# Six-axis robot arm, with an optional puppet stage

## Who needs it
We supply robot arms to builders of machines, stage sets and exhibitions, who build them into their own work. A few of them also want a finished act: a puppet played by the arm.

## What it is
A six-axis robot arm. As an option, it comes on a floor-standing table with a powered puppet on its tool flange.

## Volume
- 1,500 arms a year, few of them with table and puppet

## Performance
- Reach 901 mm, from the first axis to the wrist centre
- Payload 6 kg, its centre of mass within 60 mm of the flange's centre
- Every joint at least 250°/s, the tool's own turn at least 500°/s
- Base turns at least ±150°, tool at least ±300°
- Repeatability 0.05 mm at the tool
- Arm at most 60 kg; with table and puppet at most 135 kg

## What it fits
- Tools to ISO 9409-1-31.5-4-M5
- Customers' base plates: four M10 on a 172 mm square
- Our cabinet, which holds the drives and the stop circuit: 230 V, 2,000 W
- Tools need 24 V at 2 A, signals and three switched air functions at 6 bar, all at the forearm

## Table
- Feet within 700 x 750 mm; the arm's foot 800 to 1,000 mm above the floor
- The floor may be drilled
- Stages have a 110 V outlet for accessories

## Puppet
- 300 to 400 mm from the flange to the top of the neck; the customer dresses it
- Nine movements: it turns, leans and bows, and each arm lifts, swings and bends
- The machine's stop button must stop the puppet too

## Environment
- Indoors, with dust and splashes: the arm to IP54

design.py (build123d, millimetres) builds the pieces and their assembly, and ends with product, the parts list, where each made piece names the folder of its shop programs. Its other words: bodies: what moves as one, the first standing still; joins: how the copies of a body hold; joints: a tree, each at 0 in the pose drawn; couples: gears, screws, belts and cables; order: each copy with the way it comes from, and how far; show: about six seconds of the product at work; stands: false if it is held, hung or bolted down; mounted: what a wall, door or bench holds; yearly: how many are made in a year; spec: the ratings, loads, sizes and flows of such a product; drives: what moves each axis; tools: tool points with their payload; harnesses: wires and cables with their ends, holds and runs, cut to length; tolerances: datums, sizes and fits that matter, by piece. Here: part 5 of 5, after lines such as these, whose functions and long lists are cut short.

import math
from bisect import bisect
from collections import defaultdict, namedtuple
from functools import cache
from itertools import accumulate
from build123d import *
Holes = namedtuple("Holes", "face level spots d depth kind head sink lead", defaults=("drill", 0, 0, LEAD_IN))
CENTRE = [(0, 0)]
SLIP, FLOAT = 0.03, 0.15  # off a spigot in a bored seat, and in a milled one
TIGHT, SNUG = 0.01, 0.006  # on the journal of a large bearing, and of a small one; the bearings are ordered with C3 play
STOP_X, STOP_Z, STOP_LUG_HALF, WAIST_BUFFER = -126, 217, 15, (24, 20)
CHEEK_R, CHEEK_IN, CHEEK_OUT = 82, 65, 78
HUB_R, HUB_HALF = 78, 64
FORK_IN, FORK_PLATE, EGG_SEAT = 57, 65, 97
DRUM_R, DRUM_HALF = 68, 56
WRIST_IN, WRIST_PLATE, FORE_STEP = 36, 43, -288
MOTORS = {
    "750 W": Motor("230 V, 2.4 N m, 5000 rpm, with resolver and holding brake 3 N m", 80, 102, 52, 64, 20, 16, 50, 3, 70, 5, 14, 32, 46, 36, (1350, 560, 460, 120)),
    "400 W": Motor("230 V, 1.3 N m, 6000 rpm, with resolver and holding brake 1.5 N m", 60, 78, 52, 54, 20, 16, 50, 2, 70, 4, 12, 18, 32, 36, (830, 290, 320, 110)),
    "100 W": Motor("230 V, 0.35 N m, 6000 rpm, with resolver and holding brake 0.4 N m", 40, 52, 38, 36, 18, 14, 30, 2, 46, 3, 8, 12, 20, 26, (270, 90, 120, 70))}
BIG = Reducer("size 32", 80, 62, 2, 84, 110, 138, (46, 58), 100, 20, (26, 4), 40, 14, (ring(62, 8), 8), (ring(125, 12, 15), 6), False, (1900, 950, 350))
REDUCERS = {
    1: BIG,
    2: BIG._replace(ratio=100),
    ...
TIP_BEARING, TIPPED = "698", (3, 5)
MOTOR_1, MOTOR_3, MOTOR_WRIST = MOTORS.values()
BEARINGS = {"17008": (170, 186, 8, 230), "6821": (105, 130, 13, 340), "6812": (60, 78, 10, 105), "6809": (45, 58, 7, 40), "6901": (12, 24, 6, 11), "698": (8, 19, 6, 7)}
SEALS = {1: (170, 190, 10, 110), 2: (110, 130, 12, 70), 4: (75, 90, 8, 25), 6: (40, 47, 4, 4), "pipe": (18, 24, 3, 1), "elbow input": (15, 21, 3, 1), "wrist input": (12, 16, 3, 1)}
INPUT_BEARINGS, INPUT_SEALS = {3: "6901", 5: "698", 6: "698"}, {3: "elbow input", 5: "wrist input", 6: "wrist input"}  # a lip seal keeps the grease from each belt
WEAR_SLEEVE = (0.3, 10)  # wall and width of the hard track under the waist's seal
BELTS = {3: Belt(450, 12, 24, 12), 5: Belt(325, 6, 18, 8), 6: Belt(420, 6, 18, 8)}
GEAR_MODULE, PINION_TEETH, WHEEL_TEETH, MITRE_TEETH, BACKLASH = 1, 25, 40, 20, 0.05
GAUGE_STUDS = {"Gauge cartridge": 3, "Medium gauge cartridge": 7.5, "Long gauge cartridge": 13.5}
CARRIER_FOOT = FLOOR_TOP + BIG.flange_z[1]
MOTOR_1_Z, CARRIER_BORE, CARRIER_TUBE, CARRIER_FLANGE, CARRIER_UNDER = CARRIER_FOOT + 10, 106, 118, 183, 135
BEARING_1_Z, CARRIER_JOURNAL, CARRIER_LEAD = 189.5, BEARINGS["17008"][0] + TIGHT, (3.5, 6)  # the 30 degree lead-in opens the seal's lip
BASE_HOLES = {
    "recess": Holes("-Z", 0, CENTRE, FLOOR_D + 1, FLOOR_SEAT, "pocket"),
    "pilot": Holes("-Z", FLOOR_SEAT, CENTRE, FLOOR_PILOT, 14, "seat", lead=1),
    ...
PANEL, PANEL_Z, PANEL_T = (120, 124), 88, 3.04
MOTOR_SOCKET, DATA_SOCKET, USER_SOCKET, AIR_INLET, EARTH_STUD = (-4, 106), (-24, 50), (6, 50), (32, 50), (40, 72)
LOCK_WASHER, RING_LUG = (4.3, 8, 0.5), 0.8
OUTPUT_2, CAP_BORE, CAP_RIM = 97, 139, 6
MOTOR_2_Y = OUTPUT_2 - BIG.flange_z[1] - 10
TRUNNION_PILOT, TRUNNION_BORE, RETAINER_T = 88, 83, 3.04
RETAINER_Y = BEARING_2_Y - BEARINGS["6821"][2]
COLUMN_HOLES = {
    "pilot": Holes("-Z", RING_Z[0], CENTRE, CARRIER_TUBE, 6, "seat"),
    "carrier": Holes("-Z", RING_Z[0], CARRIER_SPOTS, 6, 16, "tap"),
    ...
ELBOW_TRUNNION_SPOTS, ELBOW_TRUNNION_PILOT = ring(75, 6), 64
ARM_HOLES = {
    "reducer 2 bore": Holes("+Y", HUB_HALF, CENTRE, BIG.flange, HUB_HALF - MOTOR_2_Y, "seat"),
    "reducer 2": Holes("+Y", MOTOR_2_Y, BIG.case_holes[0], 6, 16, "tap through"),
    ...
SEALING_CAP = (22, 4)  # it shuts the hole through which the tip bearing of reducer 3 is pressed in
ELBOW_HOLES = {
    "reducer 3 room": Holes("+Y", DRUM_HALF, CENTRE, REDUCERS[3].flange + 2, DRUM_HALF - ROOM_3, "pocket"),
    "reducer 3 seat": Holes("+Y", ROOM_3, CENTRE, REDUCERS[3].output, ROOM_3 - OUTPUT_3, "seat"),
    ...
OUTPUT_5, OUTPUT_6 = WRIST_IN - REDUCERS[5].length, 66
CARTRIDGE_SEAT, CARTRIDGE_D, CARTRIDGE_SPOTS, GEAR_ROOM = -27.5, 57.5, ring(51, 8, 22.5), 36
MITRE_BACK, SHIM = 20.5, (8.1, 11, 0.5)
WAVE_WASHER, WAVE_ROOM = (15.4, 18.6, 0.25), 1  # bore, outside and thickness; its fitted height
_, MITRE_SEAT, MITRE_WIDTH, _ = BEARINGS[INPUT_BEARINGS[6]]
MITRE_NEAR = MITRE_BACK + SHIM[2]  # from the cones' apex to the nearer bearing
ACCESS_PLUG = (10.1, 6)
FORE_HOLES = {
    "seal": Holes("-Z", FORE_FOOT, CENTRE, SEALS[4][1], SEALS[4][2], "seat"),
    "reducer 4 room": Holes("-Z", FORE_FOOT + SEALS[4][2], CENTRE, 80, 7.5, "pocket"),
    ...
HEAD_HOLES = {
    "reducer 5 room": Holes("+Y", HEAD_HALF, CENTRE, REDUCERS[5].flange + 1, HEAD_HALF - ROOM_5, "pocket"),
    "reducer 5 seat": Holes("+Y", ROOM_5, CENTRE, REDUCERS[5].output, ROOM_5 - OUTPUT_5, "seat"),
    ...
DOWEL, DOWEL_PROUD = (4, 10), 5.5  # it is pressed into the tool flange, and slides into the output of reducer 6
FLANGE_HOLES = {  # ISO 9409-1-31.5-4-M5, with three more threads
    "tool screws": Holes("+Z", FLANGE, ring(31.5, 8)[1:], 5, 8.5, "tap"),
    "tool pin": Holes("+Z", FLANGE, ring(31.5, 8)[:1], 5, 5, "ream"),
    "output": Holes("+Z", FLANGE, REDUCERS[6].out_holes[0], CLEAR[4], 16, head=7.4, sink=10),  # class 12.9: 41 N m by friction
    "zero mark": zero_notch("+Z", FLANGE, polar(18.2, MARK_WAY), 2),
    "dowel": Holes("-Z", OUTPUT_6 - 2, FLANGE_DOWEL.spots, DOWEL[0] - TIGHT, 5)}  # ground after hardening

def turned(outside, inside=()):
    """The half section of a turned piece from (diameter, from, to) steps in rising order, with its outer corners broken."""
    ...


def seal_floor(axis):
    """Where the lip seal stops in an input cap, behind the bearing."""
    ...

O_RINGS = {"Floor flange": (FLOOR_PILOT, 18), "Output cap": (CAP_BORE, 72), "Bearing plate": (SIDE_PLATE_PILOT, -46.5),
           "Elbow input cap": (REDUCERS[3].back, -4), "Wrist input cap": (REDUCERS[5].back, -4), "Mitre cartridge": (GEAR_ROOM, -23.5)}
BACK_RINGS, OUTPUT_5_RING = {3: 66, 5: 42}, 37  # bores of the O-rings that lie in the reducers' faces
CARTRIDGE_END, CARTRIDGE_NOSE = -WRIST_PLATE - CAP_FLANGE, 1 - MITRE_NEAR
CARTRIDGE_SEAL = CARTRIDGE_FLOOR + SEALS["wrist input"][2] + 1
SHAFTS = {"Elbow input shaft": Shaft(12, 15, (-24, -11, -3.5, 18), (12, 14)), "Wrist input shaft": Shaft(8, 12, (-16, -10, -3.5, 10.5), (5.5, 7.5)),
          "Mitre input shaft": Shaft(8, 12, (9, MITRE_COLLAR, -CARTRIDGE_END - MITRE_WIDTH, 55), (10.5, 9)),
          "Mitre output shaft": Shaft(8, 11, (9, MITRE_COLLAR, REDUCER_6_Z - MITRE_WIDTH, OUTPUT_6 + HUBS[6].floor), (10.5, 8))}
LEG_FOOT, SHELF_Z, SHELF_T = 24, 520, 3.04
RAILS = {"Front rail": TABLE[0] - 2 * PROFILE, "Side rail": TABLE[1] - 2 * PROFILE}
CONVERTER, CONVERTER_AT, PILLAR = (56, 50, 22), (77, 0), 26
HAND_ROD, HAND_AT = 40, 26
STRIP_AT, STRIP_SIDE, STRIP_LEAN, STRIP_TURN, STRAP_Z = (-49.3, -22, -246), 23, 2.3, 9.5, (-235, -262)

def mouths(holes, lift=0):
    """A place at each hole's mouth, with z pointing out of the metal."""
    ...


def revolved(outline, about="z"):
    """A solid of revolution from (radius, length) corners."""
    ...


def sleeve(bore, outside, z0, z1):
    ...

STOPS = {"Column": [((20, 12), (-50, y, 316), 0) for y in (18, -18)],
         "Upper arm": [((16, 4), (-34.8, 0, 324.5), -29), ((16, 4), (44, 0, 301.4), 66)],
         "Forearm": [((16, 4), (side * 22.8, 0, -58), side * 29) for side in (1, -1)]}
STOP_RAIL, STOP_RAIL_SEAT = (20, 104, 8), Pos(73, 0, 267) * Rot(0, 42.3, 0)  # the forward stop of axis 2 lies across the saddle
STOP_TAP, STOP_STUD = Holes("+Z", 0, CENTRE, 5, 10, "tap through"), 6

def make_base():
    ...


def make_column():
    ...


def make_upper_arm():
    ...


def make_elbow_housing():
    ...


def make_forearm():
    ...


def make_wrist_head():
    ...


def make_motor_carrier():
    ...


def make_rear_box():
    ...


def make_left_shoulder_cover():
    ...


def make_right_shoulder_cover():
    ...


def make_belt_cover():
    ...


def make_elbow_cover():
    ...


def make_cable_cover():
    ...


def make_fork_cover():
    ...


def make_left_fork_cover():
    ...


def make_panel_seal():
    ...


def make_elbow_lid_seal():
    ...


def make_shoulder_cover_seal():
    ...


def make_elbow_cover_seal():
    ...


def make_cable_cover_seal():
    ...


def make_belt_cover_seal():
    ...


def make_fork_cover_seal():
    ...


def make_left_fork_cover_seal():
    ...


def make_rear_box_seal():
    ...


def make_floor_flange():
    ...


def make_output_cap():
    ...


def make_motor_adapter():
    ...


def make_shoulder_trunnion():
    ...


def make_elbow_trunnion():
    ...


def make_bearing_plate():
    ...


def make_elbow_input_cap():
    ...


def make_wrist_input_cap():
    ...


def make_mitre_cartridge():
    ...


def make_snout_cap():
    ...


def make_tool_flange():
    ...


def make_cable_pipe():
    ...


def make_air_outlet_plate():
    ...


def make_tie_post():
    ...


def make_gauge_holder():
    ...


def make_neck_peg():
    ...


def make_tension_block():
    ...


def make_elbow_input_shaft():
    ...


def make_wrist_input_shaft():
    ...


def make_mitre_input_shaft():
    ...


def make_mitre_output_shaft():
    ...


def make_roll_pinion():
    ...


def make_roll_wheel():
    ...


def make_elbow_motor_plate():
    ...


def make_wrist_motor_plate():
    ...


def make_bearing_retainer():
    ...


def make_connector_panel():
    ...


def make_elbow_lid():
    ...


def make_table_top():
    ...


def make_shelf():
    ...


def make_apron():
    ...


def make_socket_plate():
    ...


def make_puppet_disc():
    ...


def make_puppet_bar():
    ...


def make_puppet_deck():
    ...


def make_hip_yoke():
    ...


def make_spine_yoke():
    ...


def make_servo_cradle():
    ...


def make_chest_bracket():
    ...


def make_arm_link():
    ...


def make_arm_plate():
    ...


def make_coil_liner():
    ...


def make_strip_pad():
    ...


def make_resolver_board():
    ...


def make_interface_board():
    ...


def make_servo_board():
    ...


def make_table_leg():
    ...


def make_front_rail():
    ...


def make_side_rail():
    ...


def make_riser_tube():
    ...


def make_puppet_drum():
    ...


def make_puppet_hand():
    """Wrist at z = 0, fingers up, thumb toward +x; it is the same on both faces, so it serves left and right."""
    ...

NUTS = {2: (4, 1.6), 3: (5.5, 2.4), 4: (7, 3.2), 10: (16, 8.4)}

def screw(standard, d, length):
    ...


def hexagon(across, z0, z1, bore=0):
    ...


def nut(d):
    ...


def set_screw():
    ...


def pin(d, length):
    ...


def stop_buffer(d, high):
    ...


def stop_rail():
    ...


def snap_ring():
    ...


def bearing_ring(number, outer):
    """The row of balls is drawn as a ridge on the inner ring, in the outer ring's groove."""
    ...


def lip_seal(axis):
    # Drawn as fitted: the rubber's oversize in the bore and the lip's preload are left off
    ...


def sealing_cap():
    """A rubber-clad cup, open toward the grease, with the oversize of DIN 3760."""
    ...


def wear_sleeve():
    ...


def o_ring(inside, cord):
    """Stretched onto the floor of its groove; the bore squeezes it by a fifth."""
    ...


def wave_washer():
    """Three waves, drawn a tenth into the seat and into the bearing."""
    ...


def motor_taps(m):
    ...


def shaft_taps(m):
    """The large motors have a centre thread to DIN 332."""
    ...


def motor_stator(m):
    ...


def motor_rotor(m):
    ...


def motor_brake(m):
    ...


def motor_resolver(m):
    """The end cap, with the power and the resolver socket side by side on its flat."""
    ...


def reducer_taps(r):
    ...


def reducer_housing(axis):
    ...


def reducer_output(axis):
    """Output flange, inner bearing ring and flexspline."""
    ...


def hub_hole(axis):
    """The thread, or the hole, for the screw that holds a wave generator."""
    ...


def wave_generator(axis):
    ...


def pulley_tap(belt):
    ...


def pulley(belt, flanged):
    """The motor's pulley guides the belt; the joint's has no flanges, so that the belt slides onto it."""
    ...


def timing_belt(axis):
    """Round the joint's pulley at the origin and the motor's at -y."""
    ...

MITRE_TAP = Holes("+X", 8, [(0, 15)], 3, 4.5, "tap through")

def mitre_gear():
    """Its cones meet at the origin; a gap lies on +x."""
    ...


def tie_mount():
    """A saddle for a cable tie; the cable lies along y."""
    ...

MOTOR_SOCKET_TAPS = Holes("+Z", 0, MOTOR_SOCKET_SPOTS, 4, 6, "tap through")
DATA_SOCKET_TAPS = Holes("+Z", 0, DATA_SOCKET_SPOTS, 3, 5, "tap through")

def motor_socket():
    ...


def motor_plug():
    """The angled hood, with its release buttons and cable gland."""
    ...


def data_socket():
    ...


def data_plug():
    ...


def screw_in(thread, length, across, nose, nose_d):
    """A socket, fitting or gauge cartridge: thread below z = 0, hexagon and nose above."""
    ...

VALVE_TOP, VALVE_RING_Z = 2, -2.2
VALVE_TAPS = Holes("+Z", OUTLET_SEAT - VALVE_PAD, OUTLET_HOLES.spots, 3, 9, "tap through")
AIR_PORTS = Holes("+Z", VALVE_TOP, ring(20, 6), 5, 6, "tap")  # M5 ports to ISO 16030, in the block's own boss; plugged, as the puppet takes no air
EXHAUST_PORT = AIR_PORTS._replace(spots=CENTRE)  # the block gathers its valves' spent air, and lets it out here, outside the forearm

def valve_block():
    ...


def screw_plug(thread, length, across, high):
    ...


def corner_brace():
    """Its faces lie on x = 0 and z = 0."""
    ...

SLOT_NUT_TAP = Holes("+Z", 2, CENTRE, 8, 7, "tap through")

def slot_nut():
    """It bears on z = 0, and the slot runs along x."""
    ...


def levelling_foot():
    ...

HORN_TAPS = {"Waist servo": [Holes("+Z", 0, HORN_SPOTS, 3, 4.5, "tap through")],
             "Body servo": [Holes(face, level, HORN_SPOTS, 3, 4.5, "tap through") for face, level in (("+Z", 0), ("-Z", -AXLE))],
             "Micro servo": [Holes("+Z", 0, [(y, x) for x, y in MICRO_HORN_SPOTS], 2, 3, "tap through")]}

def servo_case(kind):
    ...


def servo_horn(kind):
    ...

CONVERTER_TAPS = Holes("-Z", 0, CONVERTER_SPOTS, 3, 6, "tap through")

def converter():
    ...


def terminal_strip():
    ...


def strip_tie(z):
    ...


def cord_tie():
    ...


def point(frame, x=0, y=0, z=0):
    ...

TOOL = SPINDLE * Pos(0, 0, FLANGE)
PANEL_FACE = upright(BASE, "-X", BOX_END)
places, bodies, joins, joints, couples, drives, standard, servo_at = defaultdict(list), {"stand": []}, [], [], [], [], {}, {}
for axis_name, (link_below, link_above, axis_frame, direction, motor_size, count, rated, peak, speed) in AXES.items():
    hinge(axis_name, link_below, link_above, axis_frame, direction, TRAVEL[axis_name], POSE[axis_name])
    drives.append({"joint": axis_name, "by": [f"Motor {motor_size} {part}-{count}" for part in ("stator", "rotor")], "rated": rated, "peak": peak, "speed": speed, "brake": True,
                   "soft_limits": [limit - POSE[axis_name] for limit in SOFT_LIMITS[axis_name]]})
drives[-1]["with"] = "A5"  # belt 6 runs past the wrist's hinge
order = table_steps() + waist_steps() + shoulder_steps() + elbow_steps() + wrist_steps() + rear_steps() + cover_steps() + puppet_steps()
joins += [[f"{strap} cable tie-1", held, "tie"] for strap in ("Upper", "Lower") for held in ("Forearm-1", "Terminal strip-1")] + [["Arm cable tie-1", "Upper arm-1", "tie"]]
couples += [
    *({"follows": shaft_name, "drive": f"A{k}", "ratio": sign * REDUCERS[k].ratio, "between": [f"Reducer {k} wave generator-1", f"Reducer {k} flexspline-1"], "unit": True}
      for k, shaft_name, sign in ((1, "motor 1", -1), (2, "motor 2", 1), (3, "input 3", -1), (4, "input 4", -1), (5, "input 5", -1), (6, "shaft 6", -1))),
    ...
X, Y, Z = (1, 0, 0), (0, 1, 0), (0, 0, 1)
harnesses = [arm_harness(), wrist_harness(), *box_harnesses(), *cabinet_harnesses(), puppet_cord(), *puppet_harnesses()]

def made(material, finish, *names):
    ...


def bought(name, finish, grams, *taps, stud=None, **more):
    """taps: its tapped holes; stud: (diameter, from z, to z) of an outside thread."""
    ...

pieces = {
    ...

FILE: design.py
    **made("steel C45", "blackened steel", "Floor flange", "Tool flange", *SHAFTS),
    **made("alloy steel 42CrMo4", "steel", "Roll pinion", "Roll wheel"),
    **made("acetal (POM)", "white plastic", "Cable pipe", "Neck peg", "Coil liner"),
    **made("mild steel S235", "zinc steel", "Elbow motor plate", "Wrist motor plate", "Bearing retainer"),
    **made("mild steel S235", "#0f1216 paint", "Table top", "Shelf", "Riser tube"),
    **made("aluminium 5052-H32", "#15171c anodised", "Connector panel", "Elbow lid", "Puppet disc", "Puppet deck", "Hip yoke", "Spine yoke", "Servo cradle", "Chest bracket", "Arm plate"),
    **made("aluminium 5052-H32", "aluminium", "Puppet bar", "Arm link", "Socket plate", "Apron"),
    **made("aluminium 6063-T6", "aluminium", "Table leg", *RAILS),
    **made("aluminium 6063-T6", "black anodised", "Puppet drum"),
    **made("ABS", "#e9b9a0 plastic", "Puppet hand"),
    **made("FR4", "green", "Resolver board", "Interface board", "Servo board"),
    **{name: {"bought": "{} M{}x{}".format(*size), "finish": "zinc steel" if size[1] >= 8 else "blackened steel"} for name, size in standard.items()},
    **{f"Nut M{d}": {"bought": f"ISO4032 M{d}"} for d in NUTS},
    "Wear sleeve": bought("shaft wear sleeve for 170, {} x {}, hard stainless steel, ground".format(*WEAR_SLEEVE), "steel", 13),
    "Dowel 4x10": bought("hardened dowel pin ISO 8734 4m6x10", "steel", 1),
    "Sealing cap": bought("gearbox sealing cap {}x{} NBR".format(*SEALING_CAP), "black rubber", 3, material="rubber NBR"),
    "Access plug": bought("push-in sealing plug for a hole of 9, NBR", "black rubber", 0.5, material="rubber NBR"),
    "Port plug": bought("blanking screw M5 with sealing ring", "nickel", 1, stud=(5, 0, -4)),
    "Blanking cap": bought("blanking screw M8 with sealing ring", "black plastic", 1, stud=(8, 0, -8), material="PA6"),
    "Earth stud": {"bought": "ROD M4x25"}, "Earth screw": {"bought": "ISO4762 M4x8"}, "Lock washer M4": bought("serrated lock washer DIN 6798 A4.3", "zinc steel", 0.2),
    "Washer M10": {"bought": "ISO7089 M10"}, "Set screw nylon patch": {"bought": "ISO4026 M3x4"}, "Hand rod": {"bought": f"ROD M3x{HAND_ROD}"},
    **{f"Lip seal {k}": bought("radial shaft seal {}x{}x{} NBR".format(*size), "black rubber", size[3], material="rubber NBR") for k, size in SEALS.items()},
    **{f"Belt {k}": bought(f"timing belt {b.width} AT5/{b.length}, 5 mm pitch", "black rubber", b.length * b.width // 300, material="rubber") for k, b in BELTS.items()},
    **{f"{kind} {b.teeth}": bought(f"timing pulley AT5, {b.teeth} teeth, bore {b.bore}, {flanges} flanges", "aluminium", 3 * b.width, pulley_tap(b))
       for b in BELTS.values() for kind, flanges in (("Pulley", "two"), ("Plain pulley", "no"))},
    "Mitre gear": bought(f"mitre gear, module {GEAR_MODULE}, {MITRE_TEETH} teeth, hardened and lapped", "steel", 18, MITRE_TAP),
    "Wave washer": bought("wave spring washer {}x{}x{} for a bearing of 19, free height 1.6, 25 N at 1".format(*WAVE_WASHER), "steel", 0.2, material="spring steel", flexible=True),
    "Mesh shim": bought("shim ring 8x11x0.5, picked from 0.3 to 0.7 for the backlash", "steel", 0.2),
    "Snap ring": bought("single-turn retaining ring for a shaft of 45, light series", "steel", 2, material="spring steel", flexible=True),
    "Waist stop buffer": bought("stop buffer 24x20, polyurethane on a steel sleeve", "white plastic", 18),
    **{f"Stop buffer {d}x{high}": bought(f"stop buffer {d}x{high} with M5 stud, polyurethane 95 A", "black rubber", 4, stud=(5, 0, -STOP_STUD))
       for stops in STOPS.values() for (d, high), *_ in stops},
    "Stop rail": bought("buffer rail {}x{}x{}, polyurethane 95 A on a steel strip".format(*STOP_RAIL), "black rubber", 55),
    "Tie mount": bought("screw-on cable tie mount 22x15", "black plastic", 2, material="PA6"),
    "Motor socket": bought("heavy-duty bulkhead socket, 36 spring contacts, 400 V 10 A", "grey paint", 130, MOTOR_SOCKET_TAPS),
    "Motor plug": bought("heavy-duty angled hood with push-button lock, 36 contacts, 400 V 10 A", "#9aa3a0 paint", 320),
    "Data socket": bought("compact bulkhead socket, 8 contacts", "grey paint", 30, DATA_SOCKET_TAPS),
    "Data plug": bought("compact straight hood, 8 contacts", "#9aa3a0 paint", 70),
    "User socket": bought("M12 hybrid panel socket, 2 power and 4 signal contacts, with sealing ring", "nickel", 15, stud=(12, 0, -8)),
    "Air inlet": bought("bulkhead push-in fitting M12x1 for 4 mm hose, with sealing ring", "nickel", 14, stud=(12, 0, -14)),
    "Bulkhead nut": bought("panel nut M12x1, 14 across", "nickel", 1, Holes("+Z", 3, CENTRE, 12, 3)),
    "Exhaust silencer": bought("flat sintered exhaust silencer M5, with sealing ring", "brass", 1, stud=(5, 0, -4)),
    "Relief valve": bought("housing relief valve M12x1 with sealing ring, bore 8, opens at 20 mbar", "nickel", 6, stud=(12, 0, -4)),
    **{name: bought(f"zeroing gauge cartridge M3x{length} with cap and thread lock, feeler pin of 5 stroke", "blackened steel", 2, stud=(3, 0, -length)) for name, length in GAUGE_STUDS.items()},
    **{f"O-ring {d - 4}x2": bought(f"O-ring {d - 4}x2 NBR", "black rubber", 2, material="rubber NBR") for d, _ in O_RINGS.values()},
    **{f"O-ring {d}x1.5": bought(f"O-ring {d}x1.5 NBR", "black rubber", 0.3, material="rubber NBR") for d in (27, OUTPUT_5_RING, *BACK_RINGS.values())},
    "Valve block": bought("valve block with three 5/2 solenoid valves, 24 V 0.5 W, six M5 ports and a common exhaust port", "aluminium", 120, VALVE_TAPS, AIR_PORTS, EXHAUST_PORT),
    "Corner brace": bought("corner bracket 40x40 for slot 8", "aluminium", 40),
    "Slot nut": bought("T-slot nut M8 for slot 8", "zinc steel", 10, SLOT_NUT_TAP),
    "Levelling foot": bought("levelling foot 80, M8 with lock nut, two holes for floor anchors", "zinc steel", 230, stud=(8, LEG_FOOT, LEG_FOOT + 16)),
    "Converter": bought("DC converter 12 V to 7.4 V, 8 A", "aluminium", 110, CONVERTER_TAPS),
    "Pillar": bought(f"hexagon pillar M3x{PILLAR}", "brass", 4, Holes("+Z", PILLAR, CENTRE, 3, PILLAR)),
    "Terminal strip": bought("enclosed terminal strip 12 V, with 5 A fuse", "white plastic", 80),
    **{f"{which} cable tie": bought("cable tie 4.6x450", "black plastic", 3, material="PA6", flexible=True) for which in ("Upper", "Lower", "Arm")}}
for size, m in MOTORS.items():
    for part, finish, grams in zip(("stator", "rotor", "brake", "resolver"), ("dark grey paint", "steel", "zinc steel", "black plastic"), m.grams):
        pieces[f"Motor {size} {part}"] = bought(f"AC servo motor {size}, {m.rating}", finish, grams, *{"stator": [motor_taps(m)], "rotor": shaft_taps(m)}.get(part, []))
for k, r in REDUCERS.items():
    for part, grams, taps in zip(("housing", "flexspline", "wave generator"), r.grams, (reducer_taps(r)[1:] * r.tapped, reducer_taps(r)[:1], [hub_hole(k)] if k in TIPPED else [])):
        pieces[f"Reducer {k} {part}"] = bought(f"strain wave reducer {r.kind}, {r.ratio}:1, sealed, with crossed roller bearing", "steel", grams, *taps)
for number, (bore, outside, width, grams) in BEARINGS.items():
    for ring_name in ("inner", "outer"):
        pieces[f"Bearing {number} {ring_name} ring"] = bought(f"ball bearing {number}-2RS, {bore}x{outside}x{width}", "steel", grams // 2)
for kind, name, grams in (("Waist servo", "standard hobby servo 7.4 V, 2 N m, with mounting lugs and potentiometer", 58), ("Body servo", "dual-shaft hobby servo 7.4 V, 2 N m, with mounting lugs and potentiometer", 60),
                          ("Micro servo", "micro hobby servo 7.4 V, 0.5 N m, with mounting lugs and potentiometer", 19)):
    pieces[f"{kind} case"] = bought(name, "#1d1f2b plastic", grams)
    pieces[f"{kind} horn"] = bought(name, "aluminium", grams // 10, *HORN_TAPS[kind])

if __name__ == "__main__":
    def copies(name, shape=None):
        shape = screw(*standard[name]) if shape is None else shape
        return [place * shape for place in places[name]]

    assembly = Compound(children=[
        *copies("Base", make_base()),  # Base
        *copies("Column", make_column()),  # Column
        *copies("Upper arm", make_upper_arm()),  # Upper arm
        *copies("Elbow housing", make_elbow_housing()),  # Elbow housing
        *copies("Forearm", make_forearm()),  # Forearm
        *copies("Wrist head", make_wrist_head()),  # Wrist head
        *copies("Rear box", make_rear_box()),  # Rear box
        *copies("Motor carrier", make_motor_carrier()),  # Motor carrier
        *copies("Left shoulder cover", make_left_shoulder_cover()),  # Left shoulder cover
        *copies("Right shoulder cover", make_right_shoulder_cover()),  # Right shoulder cover
        *copies("Belt cover", make_belt_cover()),  # Belt cover
        *copies("Elbow cover", make_elbow_cover()),  # Elbow cover
        *copies("Cable cover", make_cable_cover()),  # Cable cover
        *copies("Fork cover", make_fork_cover()),  # Fork cover
        *copies("Left fork cover", make_left_fork_cover()),  # Left fork cover
        *copies("Left fork cover seal", make_left_fork_cover_seal()),  # Left fork cover seal
        *copies("Belt cover seal", make_belt_cover_seal()),  # Belt cover seal
        *copies("Fork cover seal", make_fork_cover_seal()),  # Fork cover seal
        *copies("Shoulder cover seal", make_shoulder_cover_seal()),  # Shoulder cover seal
        *copies("Elbow cover seal", make_elbow_cover_seal()),  # Elbow cover seal
        *copies("Cable cover seal", make_cable_cover_seal()),  # Cable cover seal
        *copies("Rear box seal", make_rear_box_seal()),  # Rear box seal
        *copies("Panel seal", make_panel_seal()),  # Panel seal
        *copies("Elbow lid seal", make_elbow_lid_seal()),  # Elbow lid seal
        *copies("Strip pad", make_strip_pad()),  # Strip pad
        *copies("Output cap", make_output_cap()),  # Output cap
        *copies("Motor adapter", make_motor_adapter()),  # Motor adapter
        *copies("Shoulder trunnion", make_shoulder_trunnion()),  # Shoulder trunnion
        *copies("Elbow trunnion", make_elbow_trunnion()),  # Elbow trunnion
        *copies("Bearing plate", make_bearing_plate()),  # Bearing plate
        *copies("Elbow input cap", make_elbow_input_cap()),  # Elbow input cap
        *copies("Wrist input cap", make_wrist_input_cap()),  # Wrist input cap
        *copies("Mitre cartridge", make_mitre_cartridge()),  # Mitre cartridge
        *copies("Air outlet plate", make_air_outlet_plate()),  # Air outlet plate
        *copies("Tension block", make_tension_block()),  # Tension block
        *copies("Tie post", make_tie_post()),  # Tie post
        *copies("Gauge holder", make_gauge_holder()),  # Gauge holder
        *copies("Socket plate", make_socket_plate()),  # Socket plate
        *copies("Snout cap", make_snout_cap()),  # Snout cap
        *copies("Floor flange", make_floor_flange()),  # Floor flange
        *copies("Tool flange", make_tool_flange()),  # Tool flange
        *copies("Elbow input shaft", make_elbow_input_shaft()),  # Elbow input shaft
        *copies("Wrist input shaft", make_wrist_input_shaft()),  # Wrist input shaft
        *copies("Mitre input shaft", make_mitre_input_shaft()),  # Mitre input shaft
        *copies("Mitre output shaft", make_mitre_output_shaft()),  # Mitre output shaft
        *copies("Roll pinion", make_roll_pinion()),  # Roll pinion
        *copies("Roll wheel", make_roll_wheel()),  # Roll wheel
        *copies("Cable pipe", make_cable_pipe()),  # Cable pipe
        *copies("Coil liner", make_coil_liner()),  # Coil liner
        *copies("Neck peg", make_neck_peg()),  # Neck peg
        *copies("Elbow motor plate", make_elbow_motor_plate()),  # Elbow motor plate
        *copies("Wrist motor plate", make_wrist_motor_plate()),  # Wrist motor plate
        *copies("Bearing retainer", make_bearing_retainer()),  # Bearing retainer
        *copies("Table top", make_table_top()),  # Table top
        *copies("Shelf", make_shelf()),  # Shelf
        *copies("Apron", make_apron()),  # Apron
        *copies("Riser tube", make_riser_tube()),  # Riser tube
        *copies("Connector panel", make_connector_panel()),  # Connector panel
        *copies("Elbow lid", make_elbow_lid()),  # Elbow lid
        *copies("Puppet disc", make_puppet_disc()),  # Puppet disc
        *copies("Puppet deck", make_puppet_deck()),  # Puppet deck
        *copies("Hip yoke", make_hip_yoke()),  # Hip yoke
        *copies("Spine yoke", make_spine_yoke()),  # Spine yoke
        *copies("Servo cradle", make_servo_cradle()),  # Servo cradle
        *copies("Chest bracket", make_chest_bracket()),  # Chest bracket
        *copies("Arm plate", make_arm_plate()),  # Arm plate
        *copies("Puppet bar", make_puppet_bar()),  # Puppet bar
        *copies("Arm link", make_arm_link()),  # Arm link
        *copies("Table leg", make_table_leg()),  # Table leg
        *copies("Front rail", make_front_rail()),  # Front rail
        *copies("Side rail", make_side_rail()),  # Side rail
        *copies("Puppet drum", make_puppet_drum()),  # Puppet drum
        *copies("Puppet hand", make_puppet_hand()),  # Puppet hand
        *copies("Resolver board", make_resolver_board()),  # Resolver board
        *copies("Interface board", make_interface_board()),  # Interface board
        *copies("Servo board", make_servo_board()),  # Servo board
        *copies("Button screw M8x60 nylon patch"),  # Button screw M8x60 nylon patch
        *copies("Button screw M8x12 nylon patch"),  # Button screw M8x12 nylon patch
        *copies("Button screw M8x16 nylon patch"),  # Button screw M8x16 nylon patch
        *copies("Countersunk screw M8x22 nylon patch"),  # Countersunk screw M8x22 nylon patch
        *copies("Countersunk screw M8x25 nylon patch"),  # Countersunk screw M8x25 nylon patch
        *copies("Countersunk screw M8x40 nylon patch"),  # Countersunk screw M8x40 nylon patch
        *copies("Cap screw M10x30 nylon patch"),  # Cap screw M10x30 nylon patch
        *copies("Countersunk screw M5x16 nylon patch"),  # Countersunk screw M5x16 nylon patch
        *copies("Cap screw M6x22 nylon patch"),  # Cap screw M6x22 nylon patch
        *copies("Button screw M4x10 nylon patch"),  # Button screw M4x10 nylon patch
        *copies("Cap screw M4x25 nylon patch"),  # Cap screw M4x25 nylon patch
        *copies("Cap screw M6x16 nylon patch"),  # Cap screw M6x16 nylon patch
        *copies("Cap screw M8x30 nylon patch"),  # Cap screw M8x30 nylon patch
        *copies("Cap screw M10x35 nylon patch"),  # Cap screw M10x35 nylon patch
        *copies("Cap screw M6x35 nylon patch"),  # Cap screw M6x35 nylon patch
        *copies("Cap screw M8x25 nylon patch"),  # Cap screw M8x25 nylon patch
        *copies("Cap screw M5x16 nylon patch"),  # Cap screw M5x16 nylon patch
        *copies("Button screw M4x25 nylon patch"),  # Button screw M4x25 nylon patch
        *copies("Cap screw M3x10 nylon patch"),  # Cap screw M3x10 nylon patch
        *copies("Cap screw M4x20 nylon patch"),  # Cap screw M4x20 nylon patch
        *copies("Countersunk screw M4x12 nylon patch"),  # Countersunk screw M4x12 nylon patch
        *copies("Button screw M3x8 nylon patch"),  # Button screw M3x8 nylon patch
        *copies("Cap screw M4x10 nylon patch"),  # Cap screw M4x10 nylon patch
        *copies("Countersunk screw M3x16 nylon patch"),  # Countersunk screw M3x16 nylon patch
        *copies("Cap screw M4x16 nylon patch"),  # Cap screw M4x16 nylon patch
        *copies("Cap screw M4x14 nylon patch"),  # Cap screw M4x14 nylon patch
        *copies("Cap screw M3x35 nylon patch"),  # Cap screw M3x35 nylon patch
        *copies("Cap screw M5x20 nylon patch"),  # Cap screw M5x20 nylon patch
        *copies("Countersunk screw M3x10 nylon patch"),  # Countersunk screw M3x10 nylon patch
        *copies("Cap screw M3x12 nylon patch"),  # Cap screw M3x12 nylon patch
        *copies("Cap screw M2.5x10 nylon patch"),  # Cap screw M2.5x10 nylon patch
        *copies("Button screw M4x8 nylon patch"),  # Button screw M4x8 nylon patch
        *copies("Cap screw M4x12 nylon patch"),  # Cap screw M4x12 nylon patch
        *copies("Cap screw M4x8 nylon patch"),  # Cap screw M4x8 nylon patch
        *copies("Button screw M3x6 nylon patch"),  # Button screw M3x6 nylon patch
        *copies("Cap screw M5x10 nylon patch"),  # Cap screw M5x10 nylon patch
        *copies("Cap screw M2x6 nylon patch"),  # Cap screw M2x6 nylon patch
        *copies("Cap screw M2x4 nylon patch"),  # Cap screw M2x4 nylon patch
        *copies("Cap screw M4x50 nylon patch"),  # Cap screw M4x50 nylon patch
        *copies("Cap screw M6x40 nylon patch"),  # Cap screw M6x40 nylon patch
        *copies("Cap screw M10x40 nylon patch"),  # Cap screw M10x40 nylon patch
        *copies("Countersunk screw M4x16 nylon patch"),  # Countersunk screw M4x16 nylon patch
        *copies("Nut M2", nut(2)),  # Nut M2
        *copies("Nut M3", nut(3)),  # Nut M3
        *copies("Nut M4", nut(4)),  # Nut M4
        *copies("Nut M10", nut(10)),  # Nut M10
        *copies("Earth stud", revolved(turned([(4, -25, 0)]))),  # Earth stud
        *copies("Earth screw", screw("ISO4762", 4, 8)),  # Earth screw
        *copies("Lock washer M4", revolved(sleeve(*LOCK_WASHER[:2], 0, LOCK_WASHER[2]))),  # Lock washer M4
        *copies("Washer M10", revolved(sleeve(10.5, 20, 0, 2))),  # Washer M10
        *copies("Set screw nylon patch", set_screw()),  # Set screw nylon patch
        *copies("Dowel 4x10", pin(*DOWEL)),  # Dowel 4x10
        *copies("Hand rod", revolved(turned([(3, -HAND_ROD, 0)]))),  # Hand rod
        *copies("Lip seal 1", lip_seal(1)),  # Lip seal 1
        *copies("Lip seal 2", lip_seal(2)),  # Lip seal 2
        *copies("Lip seal 4", lip_seal(4)),  # Lip seal 4
        *copies("Lip seal 6", lip_seal(6)),  # Lip seal 6
        *copies("Lip seal pipe", lip_seal("pipe")),  # Lip seal pipe
        *copies("Lip seal elbow input", lip_seal("elbow input")),  # Lip seal elbow input
        *copies("Lip seal wrist input", lip_seal("wrist input")),  # Lip seal wrist input
        *copies("Wear sleeve", wear_sleeve()),  # Wear sleeve
        *copies("Sealing cap", sealing_cap()),  # Sealing cap
        *copies("Access plug", pin(*ACCESS_PLUG)),  # Access plug
        *copies("Port plug", screw_plug(5, 4, 8, 2)),  # Port plug
        *copies("Blanking cap", screw_plug(8, 8, 13, 6)),  # Blanking cap
        *copies("Belt 3", timing_belt(3)),  # Belt 3
        *copies("Belt 5", timing_belt(5)),  # Belt 5
        *copies("Belt 6", timing_belt(6)),  # Belt 6
        *copies("Pulley 24", pulley(BELTS[3], flanged=True)),  # Pulley 24
        *copies("Pulley 18", pulley(BELTS[5], flanged=True)),  # Pulley 18
        *copies("Plain pulley 24", pulley(BELTS[3], flanged=False)),  # Plain pulley 24
        *copies("Plain pulley 18", pulley(BELTS[5], flanged=False)),  # Plain pulley 18
        *copies("Mitre gear", mitre_gear()),  # Mitre gear
        *copies("Wave washer", wave_washer()),  # Wave washer
        *copies("Mesh shim", revolved(sleeve(*SHIM[:2], 0, SHIM[2]))),  # Mesh shim
        *copies("Snap ring", snap_ring()),  # Snap ring
        *copies("Waist stop buffer", revolved(turned([(WAIST_BUFFER[0], 0, WAIST_BUFFER[1])], [(10.4, 0, WAIST_BUFFER[1])]))),  # Waist stop buffer
        *copies("Stop buffer 20x12", stop_buffer(20, 12)),  # Stop buffer 20x12
        *copies("Stop buffer 16x4", stop_buffer(16, 4)),  # Stop buffer 16x4
        *copies("Stop rail", stop_rail()),  # Stop rail
        *copies("Tie mount", tie_mount()),  # Tie mount
        *copies("Motor socket", motor_socket()),  # Motor socket
        *copies("Motor plug", motor_plug()),  # Motor plug
        *copies("Data socket", data_socket()),  # Data socket
        *copies("Data plug", data_plug()),  # Data plug
        *copies("User socket", screw_in(12, 8, 16, 13, 12)),  # User socket
        *copies("Air inlet", screw_in(12, 14, 14, 14, 10)),  # Air inlet
        *copies("Bulkhead nut", hexagon(14, 0, 3, 12)),  # Bulkhead nut
        *copies("Exhaust silencer", screw_plug(5, 4, 8, 2)),  # Exhaust silencer
        *copies("Relief valve", screw_in(12, 4, 14, 7, 11)),  # Relief valve
        *copies("Gauge cartridge", screw_in(3, GAUGE_STUDS["Gauge cartridge"], 6, 8.5, 5.5)),  # Gauge cartridge
        *copies("Medium gauge cartridge", screw_in(3, GAUGE_STUDS["Medium gauge cartridge"], 6, 8.5, 5.5)),  # Medium gauge cartridge
        *copies("Long gauge cartridge", screw_in(3, GAUGE_STUDS["Long gauge cartridge"], 6, 8.5, 5.5)),  # Long gauge cartridge
        *copies("O-ring 140x2", o_ring(140, 2)),  # O-ring 140x2
        *copies("O-ring 135x2", o_ring(135, 2)),  # O-ring 135x2
        *copies("O-ring 100x2", o_ring(100, 2)),  # O-ring 100x2
        *copies("O-ring 60x2", o_ring(60, 2)),  # O-ring 60x2
        *copies("O-ring 37x2", o_ring(37, 2)),  # O-ring 37x2
        *copies("O-ring 32x2", o_ring(32, 2)),  # O-ring 32x2
        *copies("O-ring 66x1.5", o_ring(66, 1.5)),  # O-ring 66x1.5
        *copies("O-ring 42x1.5", o_ring(42, 1.5)),  # O-ring 42x1.5
        *copies("O-ring 37x1.5", o_ring(37, 1.5)),  # O-ring 37x1.5
        *copies("O-ring 27x1.5", o_ring(27, 1.5)),  # O-ring 27x1.5
        *copies("Valve block", valve_block()),  # Valve block
        *copies("Corner brace", corner_brace()),  # Corner brace
        *copies("Slot nut", slot_nut()),  # Slot nut
        *copies("Levelling foot", levelling_foot()),  # Levelling foot
        *copies("Converter", converter()),  # Converter
        *copies("Pillar", hexagon(5.5, 0, PILLAR, 3)),  # Pillar
        *copies("Terminal strip", terminal_strip()),  # Terminal strip
        *copies("Upper cable tie", strip_tie(STRAP_Z[0])),  # Upper cable tie
        *copies("Lower cable tie", strip_tie(STRAP_Z[1])),  # Lower cable tie
        *copies("Arm cable tie", cord_tie()),  # Arm cable tie
        *copies("Motor 750 W stator", motor_stator(MOTORS["750 W"])),  # Motor 750 W stator
        *copies("Motor 750 W rotor", motor_rotor(MOTORS["750 W"])),  # Motor 750 W rotor
        *copies("Motor 750 W brake", motor_brake(MOTORS["750 W"])),  # Motor 750 W brake
        *copies("Motor 750 W resolver", motor_resolver(MOTORS["750 W"])),  # Motor 750 W resolver
        *copies("Motor 400 W stator", motor_stator(MOTORS["400 W"])),  # Motor 400 W stator
        *copies("Motor 400 W rotor", motor_rotor(MOTORS["400 W"])),  # Motor 400 W rotor
        *copies("Motor 400 W brake", motor_brake(MOTORS["400 W"])),  # Motor 400 W brake
        *copies("Motor 400 W resolver", motor_resolver(MOTORS["400 W"])),  # Motor 400 W resolver
        *copies("Motor 100 W stator", motor_stator(MOTORS["100 W"])),  # Motor 100 W stator
        *copies("Motor 100 W rotor", motor_rotor(MOTORS["100 W"])),  # Motor 100 W rotor
        *copies("Motor 100 W brake", motor_brake(MOTORS["100 W"])),  # Motor 100 W brake
        *copies("Motor 100 W resolver", motor_resolver(MOTORS["100 W"])),  # Motor 100 W resolver
        *copies("Reducer 1 housing", reducer_housing(1)),  # Reducer 1 housing
        *copies("Reducer 1 flexspline", reducer_output(1)),  # Reducer 1 flexspline
        *copies("Reducer 1 wave generator", wave_generator(1)),  # Reducer 1 wave generator
        *copies("Reducer 2 housing", reducer_housing(2)),  # Reducer 2 housing
        *copies("Reducer 2 flexspline", reducer_output(2)),  # Reducer 2 flexspline
        *copies("Reducer 2 wave generator", wave_generator(2)),  # Reducer 2 wave generator
        *copies("Reducer 3 housing", reducer_housing(3)),  # Reducer 3 housing
        *copies("Reducer 3 flexspline", reducer_output(3)),  # Reducer 3 flexspline
        *copies("Reducer 3 wave generator", wave_generator(3)),  # Reducer 3 wave generator
        *copies("Reducer 4 housing", reducer_housing(4)),  # Reducer 4 housing
        *copies("Reducer 4 flexspline", reducer_output(4)),  # Reducer 4 flexspline
        *copies("Reducer 4 wave generator", wave_generator(4)),  # Reducer 4 wave generator
        *copies("Reducer 5 housing", reducer_housing(5)),  # Reducer 5 housing
        *copies("Reducer 5 flexspline", reducer_output(5)),  # Reducer 5 flexspline
        *copies("Reducer 5 wave generator", wave_generator(5)),  # Reducer 5 wave generator
        *copies("Reducer 6 housing", reducer_housing(6)),  # Reducer 6 housing
        *copies("Reducer 6 flexspline", reducer_output(6)),  # Reducer 6 flexspline
        *copies("Reducer 6 wave generator", wave_generator(6)),  # Reducer 6 wave generator
        *copies("Bearing 17008 inner ring", bearing_ring("17008", outer=False)),  # Bearing 17008 inner ring
        *copies("Bearing 17008 outer ring", bearing_ring("17008", outer=True)),  # Bearing 17008 outer ring
        *copies("Bearing 6821 inner ring", bearing_ring("6821", outer=False)),  # Bearing 6821 inner ring
        *copies("Bearing 6821 outer ring", bearing_ring("6821", outer=True)),  # Bearing 6821 outer ring
        *copies("Bearing 6812 inner ring", bearing_ring("6812", outer=False)),  # Bearing 6812 inner ring
        *copies("Bearing 6812 outer ring", bearing_ring("6812", outer=True)),  # Bearing 6812 outer ring
        *copies("Bearing 6809 inner ring", bearing_ring("6809", outer=False)),  # Bearing 6809 inner ring
        *copies("Bearing 6809 outer ring", bearing_ring("6809", outer=True)),  # Bearing 6809 outer ring
        *copies("Bearing 6901 inner ring", bearing_ring("6901", outer=False)),  # Bearing 6901 inner ring
        *copies("Bearing 6901 outer ring", bearing_ring("6901", outer=True)),  # Bearing 6901 outer ring
        *copies("Bearing 698 inner ring", bearing_ring("698", outer=False)),  # Bearing 698 inner ring
        *copies("Bearing 698 outer ring", bearing_ring("698", outer=True)),  # Bearing 698 outer ring
        *copies("Waist servo case", servo_case("Waist servo")),  # Waist servo case
        *copies("Waist servo horn", servo_horn("Waist servo")),  # Waist servo horn
        *copies("Body servo case", servo_case("Body servo")),  # Body servo case
        *copies("Body servo horn", servo_horn("Body servo")),  # Body servo horn
        *copies("Micro servo case", servo_case("Micro servo")),  # Micro servo case
        *copies("Micro servo horn", servo_horn("Micro servo")),  # Micro servo horn
    ])


def pose(seconds, **moves):
    return {"move": {name.replace("_", " "): value for name, value in moves.items()}, "seconds": seconds}


def bored(table, *names):
    return {"features": [{"at": point(mouths(h, -h.depth / 2)[0]), "d": h.d, "size": "H7"} for h in map(table.get, names)]}


def fitted(along, *rounds):
    """rounds: diameter as drawn, a level on it, and its band."""
    return {"features": [{"at": [level * v for v in along], "d": d, "size": band} for d, level, band in rounds]}


tolerances = {
    "Base": bored(BASE_HOLES, "bearing"),
    "Column": bored(COLUMN_HOLES, "cap bore", "bearing"),
    "Motor carrier": fitted(Z, (CARRIER_JOURNAL, BEARING_1_Z + 4, "js6"), (BIG.tail, CARRIER_FOOT + 2, "H7"), (MOTOR_1.pilot, MOTOR_1_Z - 2, "H7")),
    "Motor adapter": fitted(Y, (MOTOR_1.pilot, MOTOR_2_Y + 2, "H7"), (BIG.tail, MOTOR_2_Y + 8, "H7")),
    "Output cap": fitted(Y, (CAP_BORE - SLIP, CHEEK_OUT - 2, "js7"), (BIG.output, OUTPUT_2 - 0.6, "H7")),
    "Upper arm": bored(ARM_HOLES, "reducer 2 bore", "input bore", "trunnion 2 bore", "trunnion 3 bore"),
    "Elbow housing": bored(ELBOW_HOLES, "reducer 3 seat", "reducer 4 seat"),
    "Forearm": bored(FORE_HOLES, "reducer 4 seat", "input bore", "bearing"),
    "Wrist head": bored(HEAD_HOLES, "reducer 5 seat", "cartridge seat", "reducer 6 seat", "bearing seat"),
    "Shoulder trunnion": fitted(Y, (BEARINGS["6821"][0] + TIGHT, RETAINER_Y + 6, "js6"), (TRUNNION_PILOT - SLIP, 1 - HUB_HALF, "js7")),
    "Elbow trunnion": fitted(Y, (BEARINGS["6812"][0] + TIGHT, 5 - DRUM_HALF, "js6"), (ELBOW_TRUNNION_PILOT - SLIP, 4 - FORK_PLATE, "js7")),
    **{f"{joint} input cap": fitted(Z, (REDUCERS[axis].back - SLIP, -1.5, "js7"), (BEARINGS[INPUT_BEARINGS[axis]][1], 0, "H7"), (SEALS[INPUT_SEALS[axis]][1], seal_floor(axis) + 2, "H8"))
       for joint, axis in (("Elbow", 3), ("Wrist", 5))},
    "Bearing plate": fitted(Y, (BEARINGS["6812"][1], 5 - DRUM_HALF, "H7")),
    "Mitre cartridge": fitted(Y, (BEARINGS["6809"][0] + TIGHT, -WRIST_IN - 3, "js6"), (CARTRIDGE_D - SLIP, CARTRIDGE_SEAT - 3, "js7"),
                              (MITRE_SEAT, CARTRIDGE_END + 3, "H7"), (MITRE_SEAT, -MITRE_NEAR - 3, "H7"), (SEALS["wrist input"][1], CARTRIDGE_SEAL - 2, "H8")),
    "Tool flange": {"features": [{"at": point(mouths(FLANGE_HOLES["tool pin"], -2)[0]), "size": "H7", "position": 0.05},
                                 {"at": point(mouths(FLANGE_HOLES["dowel"], -2)[0]), "position": 0.03},
                                 {"at": [0, 0, OUTPUT_6 - 1], "d": REDUCERS[6].recess[0] - SLIP, "position": 0.03}]}}

product = {
    "name": "Six-axis robot arm with a servo puppet",
    "yearly": 1500,  # arms of this version; few of them get a table and a puppet
    "pieces": pieces, "bodies": bodies, "joins": joins, "joints": joints, "couples": couples, "drives": drives, "order": order, "harnesses": harnesses,
    "tools": [{"on": "Tool flange-1", "at": point(TOOL), "payload_kg": 6}],
    "tolerances": tolerances,
    "stands": False, "mounted": [f"Levelling foot-{k}" for k in range(1, 5)],  # anchored to the floor: the arm's braking would tip a free table
    "show": [pose(1.5, A1=45, A2=-62, A3=105, A5=-42, chest=-30),
             pose(1.5, A1=-30, A2=-50, A3=85, A4=25, A5=-35, A6=-40, waist=45, spine=18, left_arm=40, right_arm=40, left_hand=45, right_hand=45),
             pose(1.2, A1=-5, A4=-25, A6=35, waist=-35, spine=-18, chest=20, left_shoulder=-50, right_shoulder=-50, left_arm=5, right_arm=5, left_hand=0, right_hand=0),
             pose(1.8, A1=0, A2=0, A3=0, A4=0, A5=0, A6=0, waist=0, spine=0, chest=0, left_shoulder=0, right_shoulder=0, left_arm=0, right_arm=0)],
    "spec": {"grams": 114000, "ip": 54, "volts": 230, "watts": 2000, "mates": [["Tool flange-1", "PCD 31.5"]],
             "flows": [{"of": "air", "bar": 6, "in": point(PANEL_FACE, *AIR_INLET, PANEL_T + 13), "out": point(places["Valve block"][0], *AIR_PORTS.spots[0], VALVE_TOP - 5), "bore": 2}]},
}
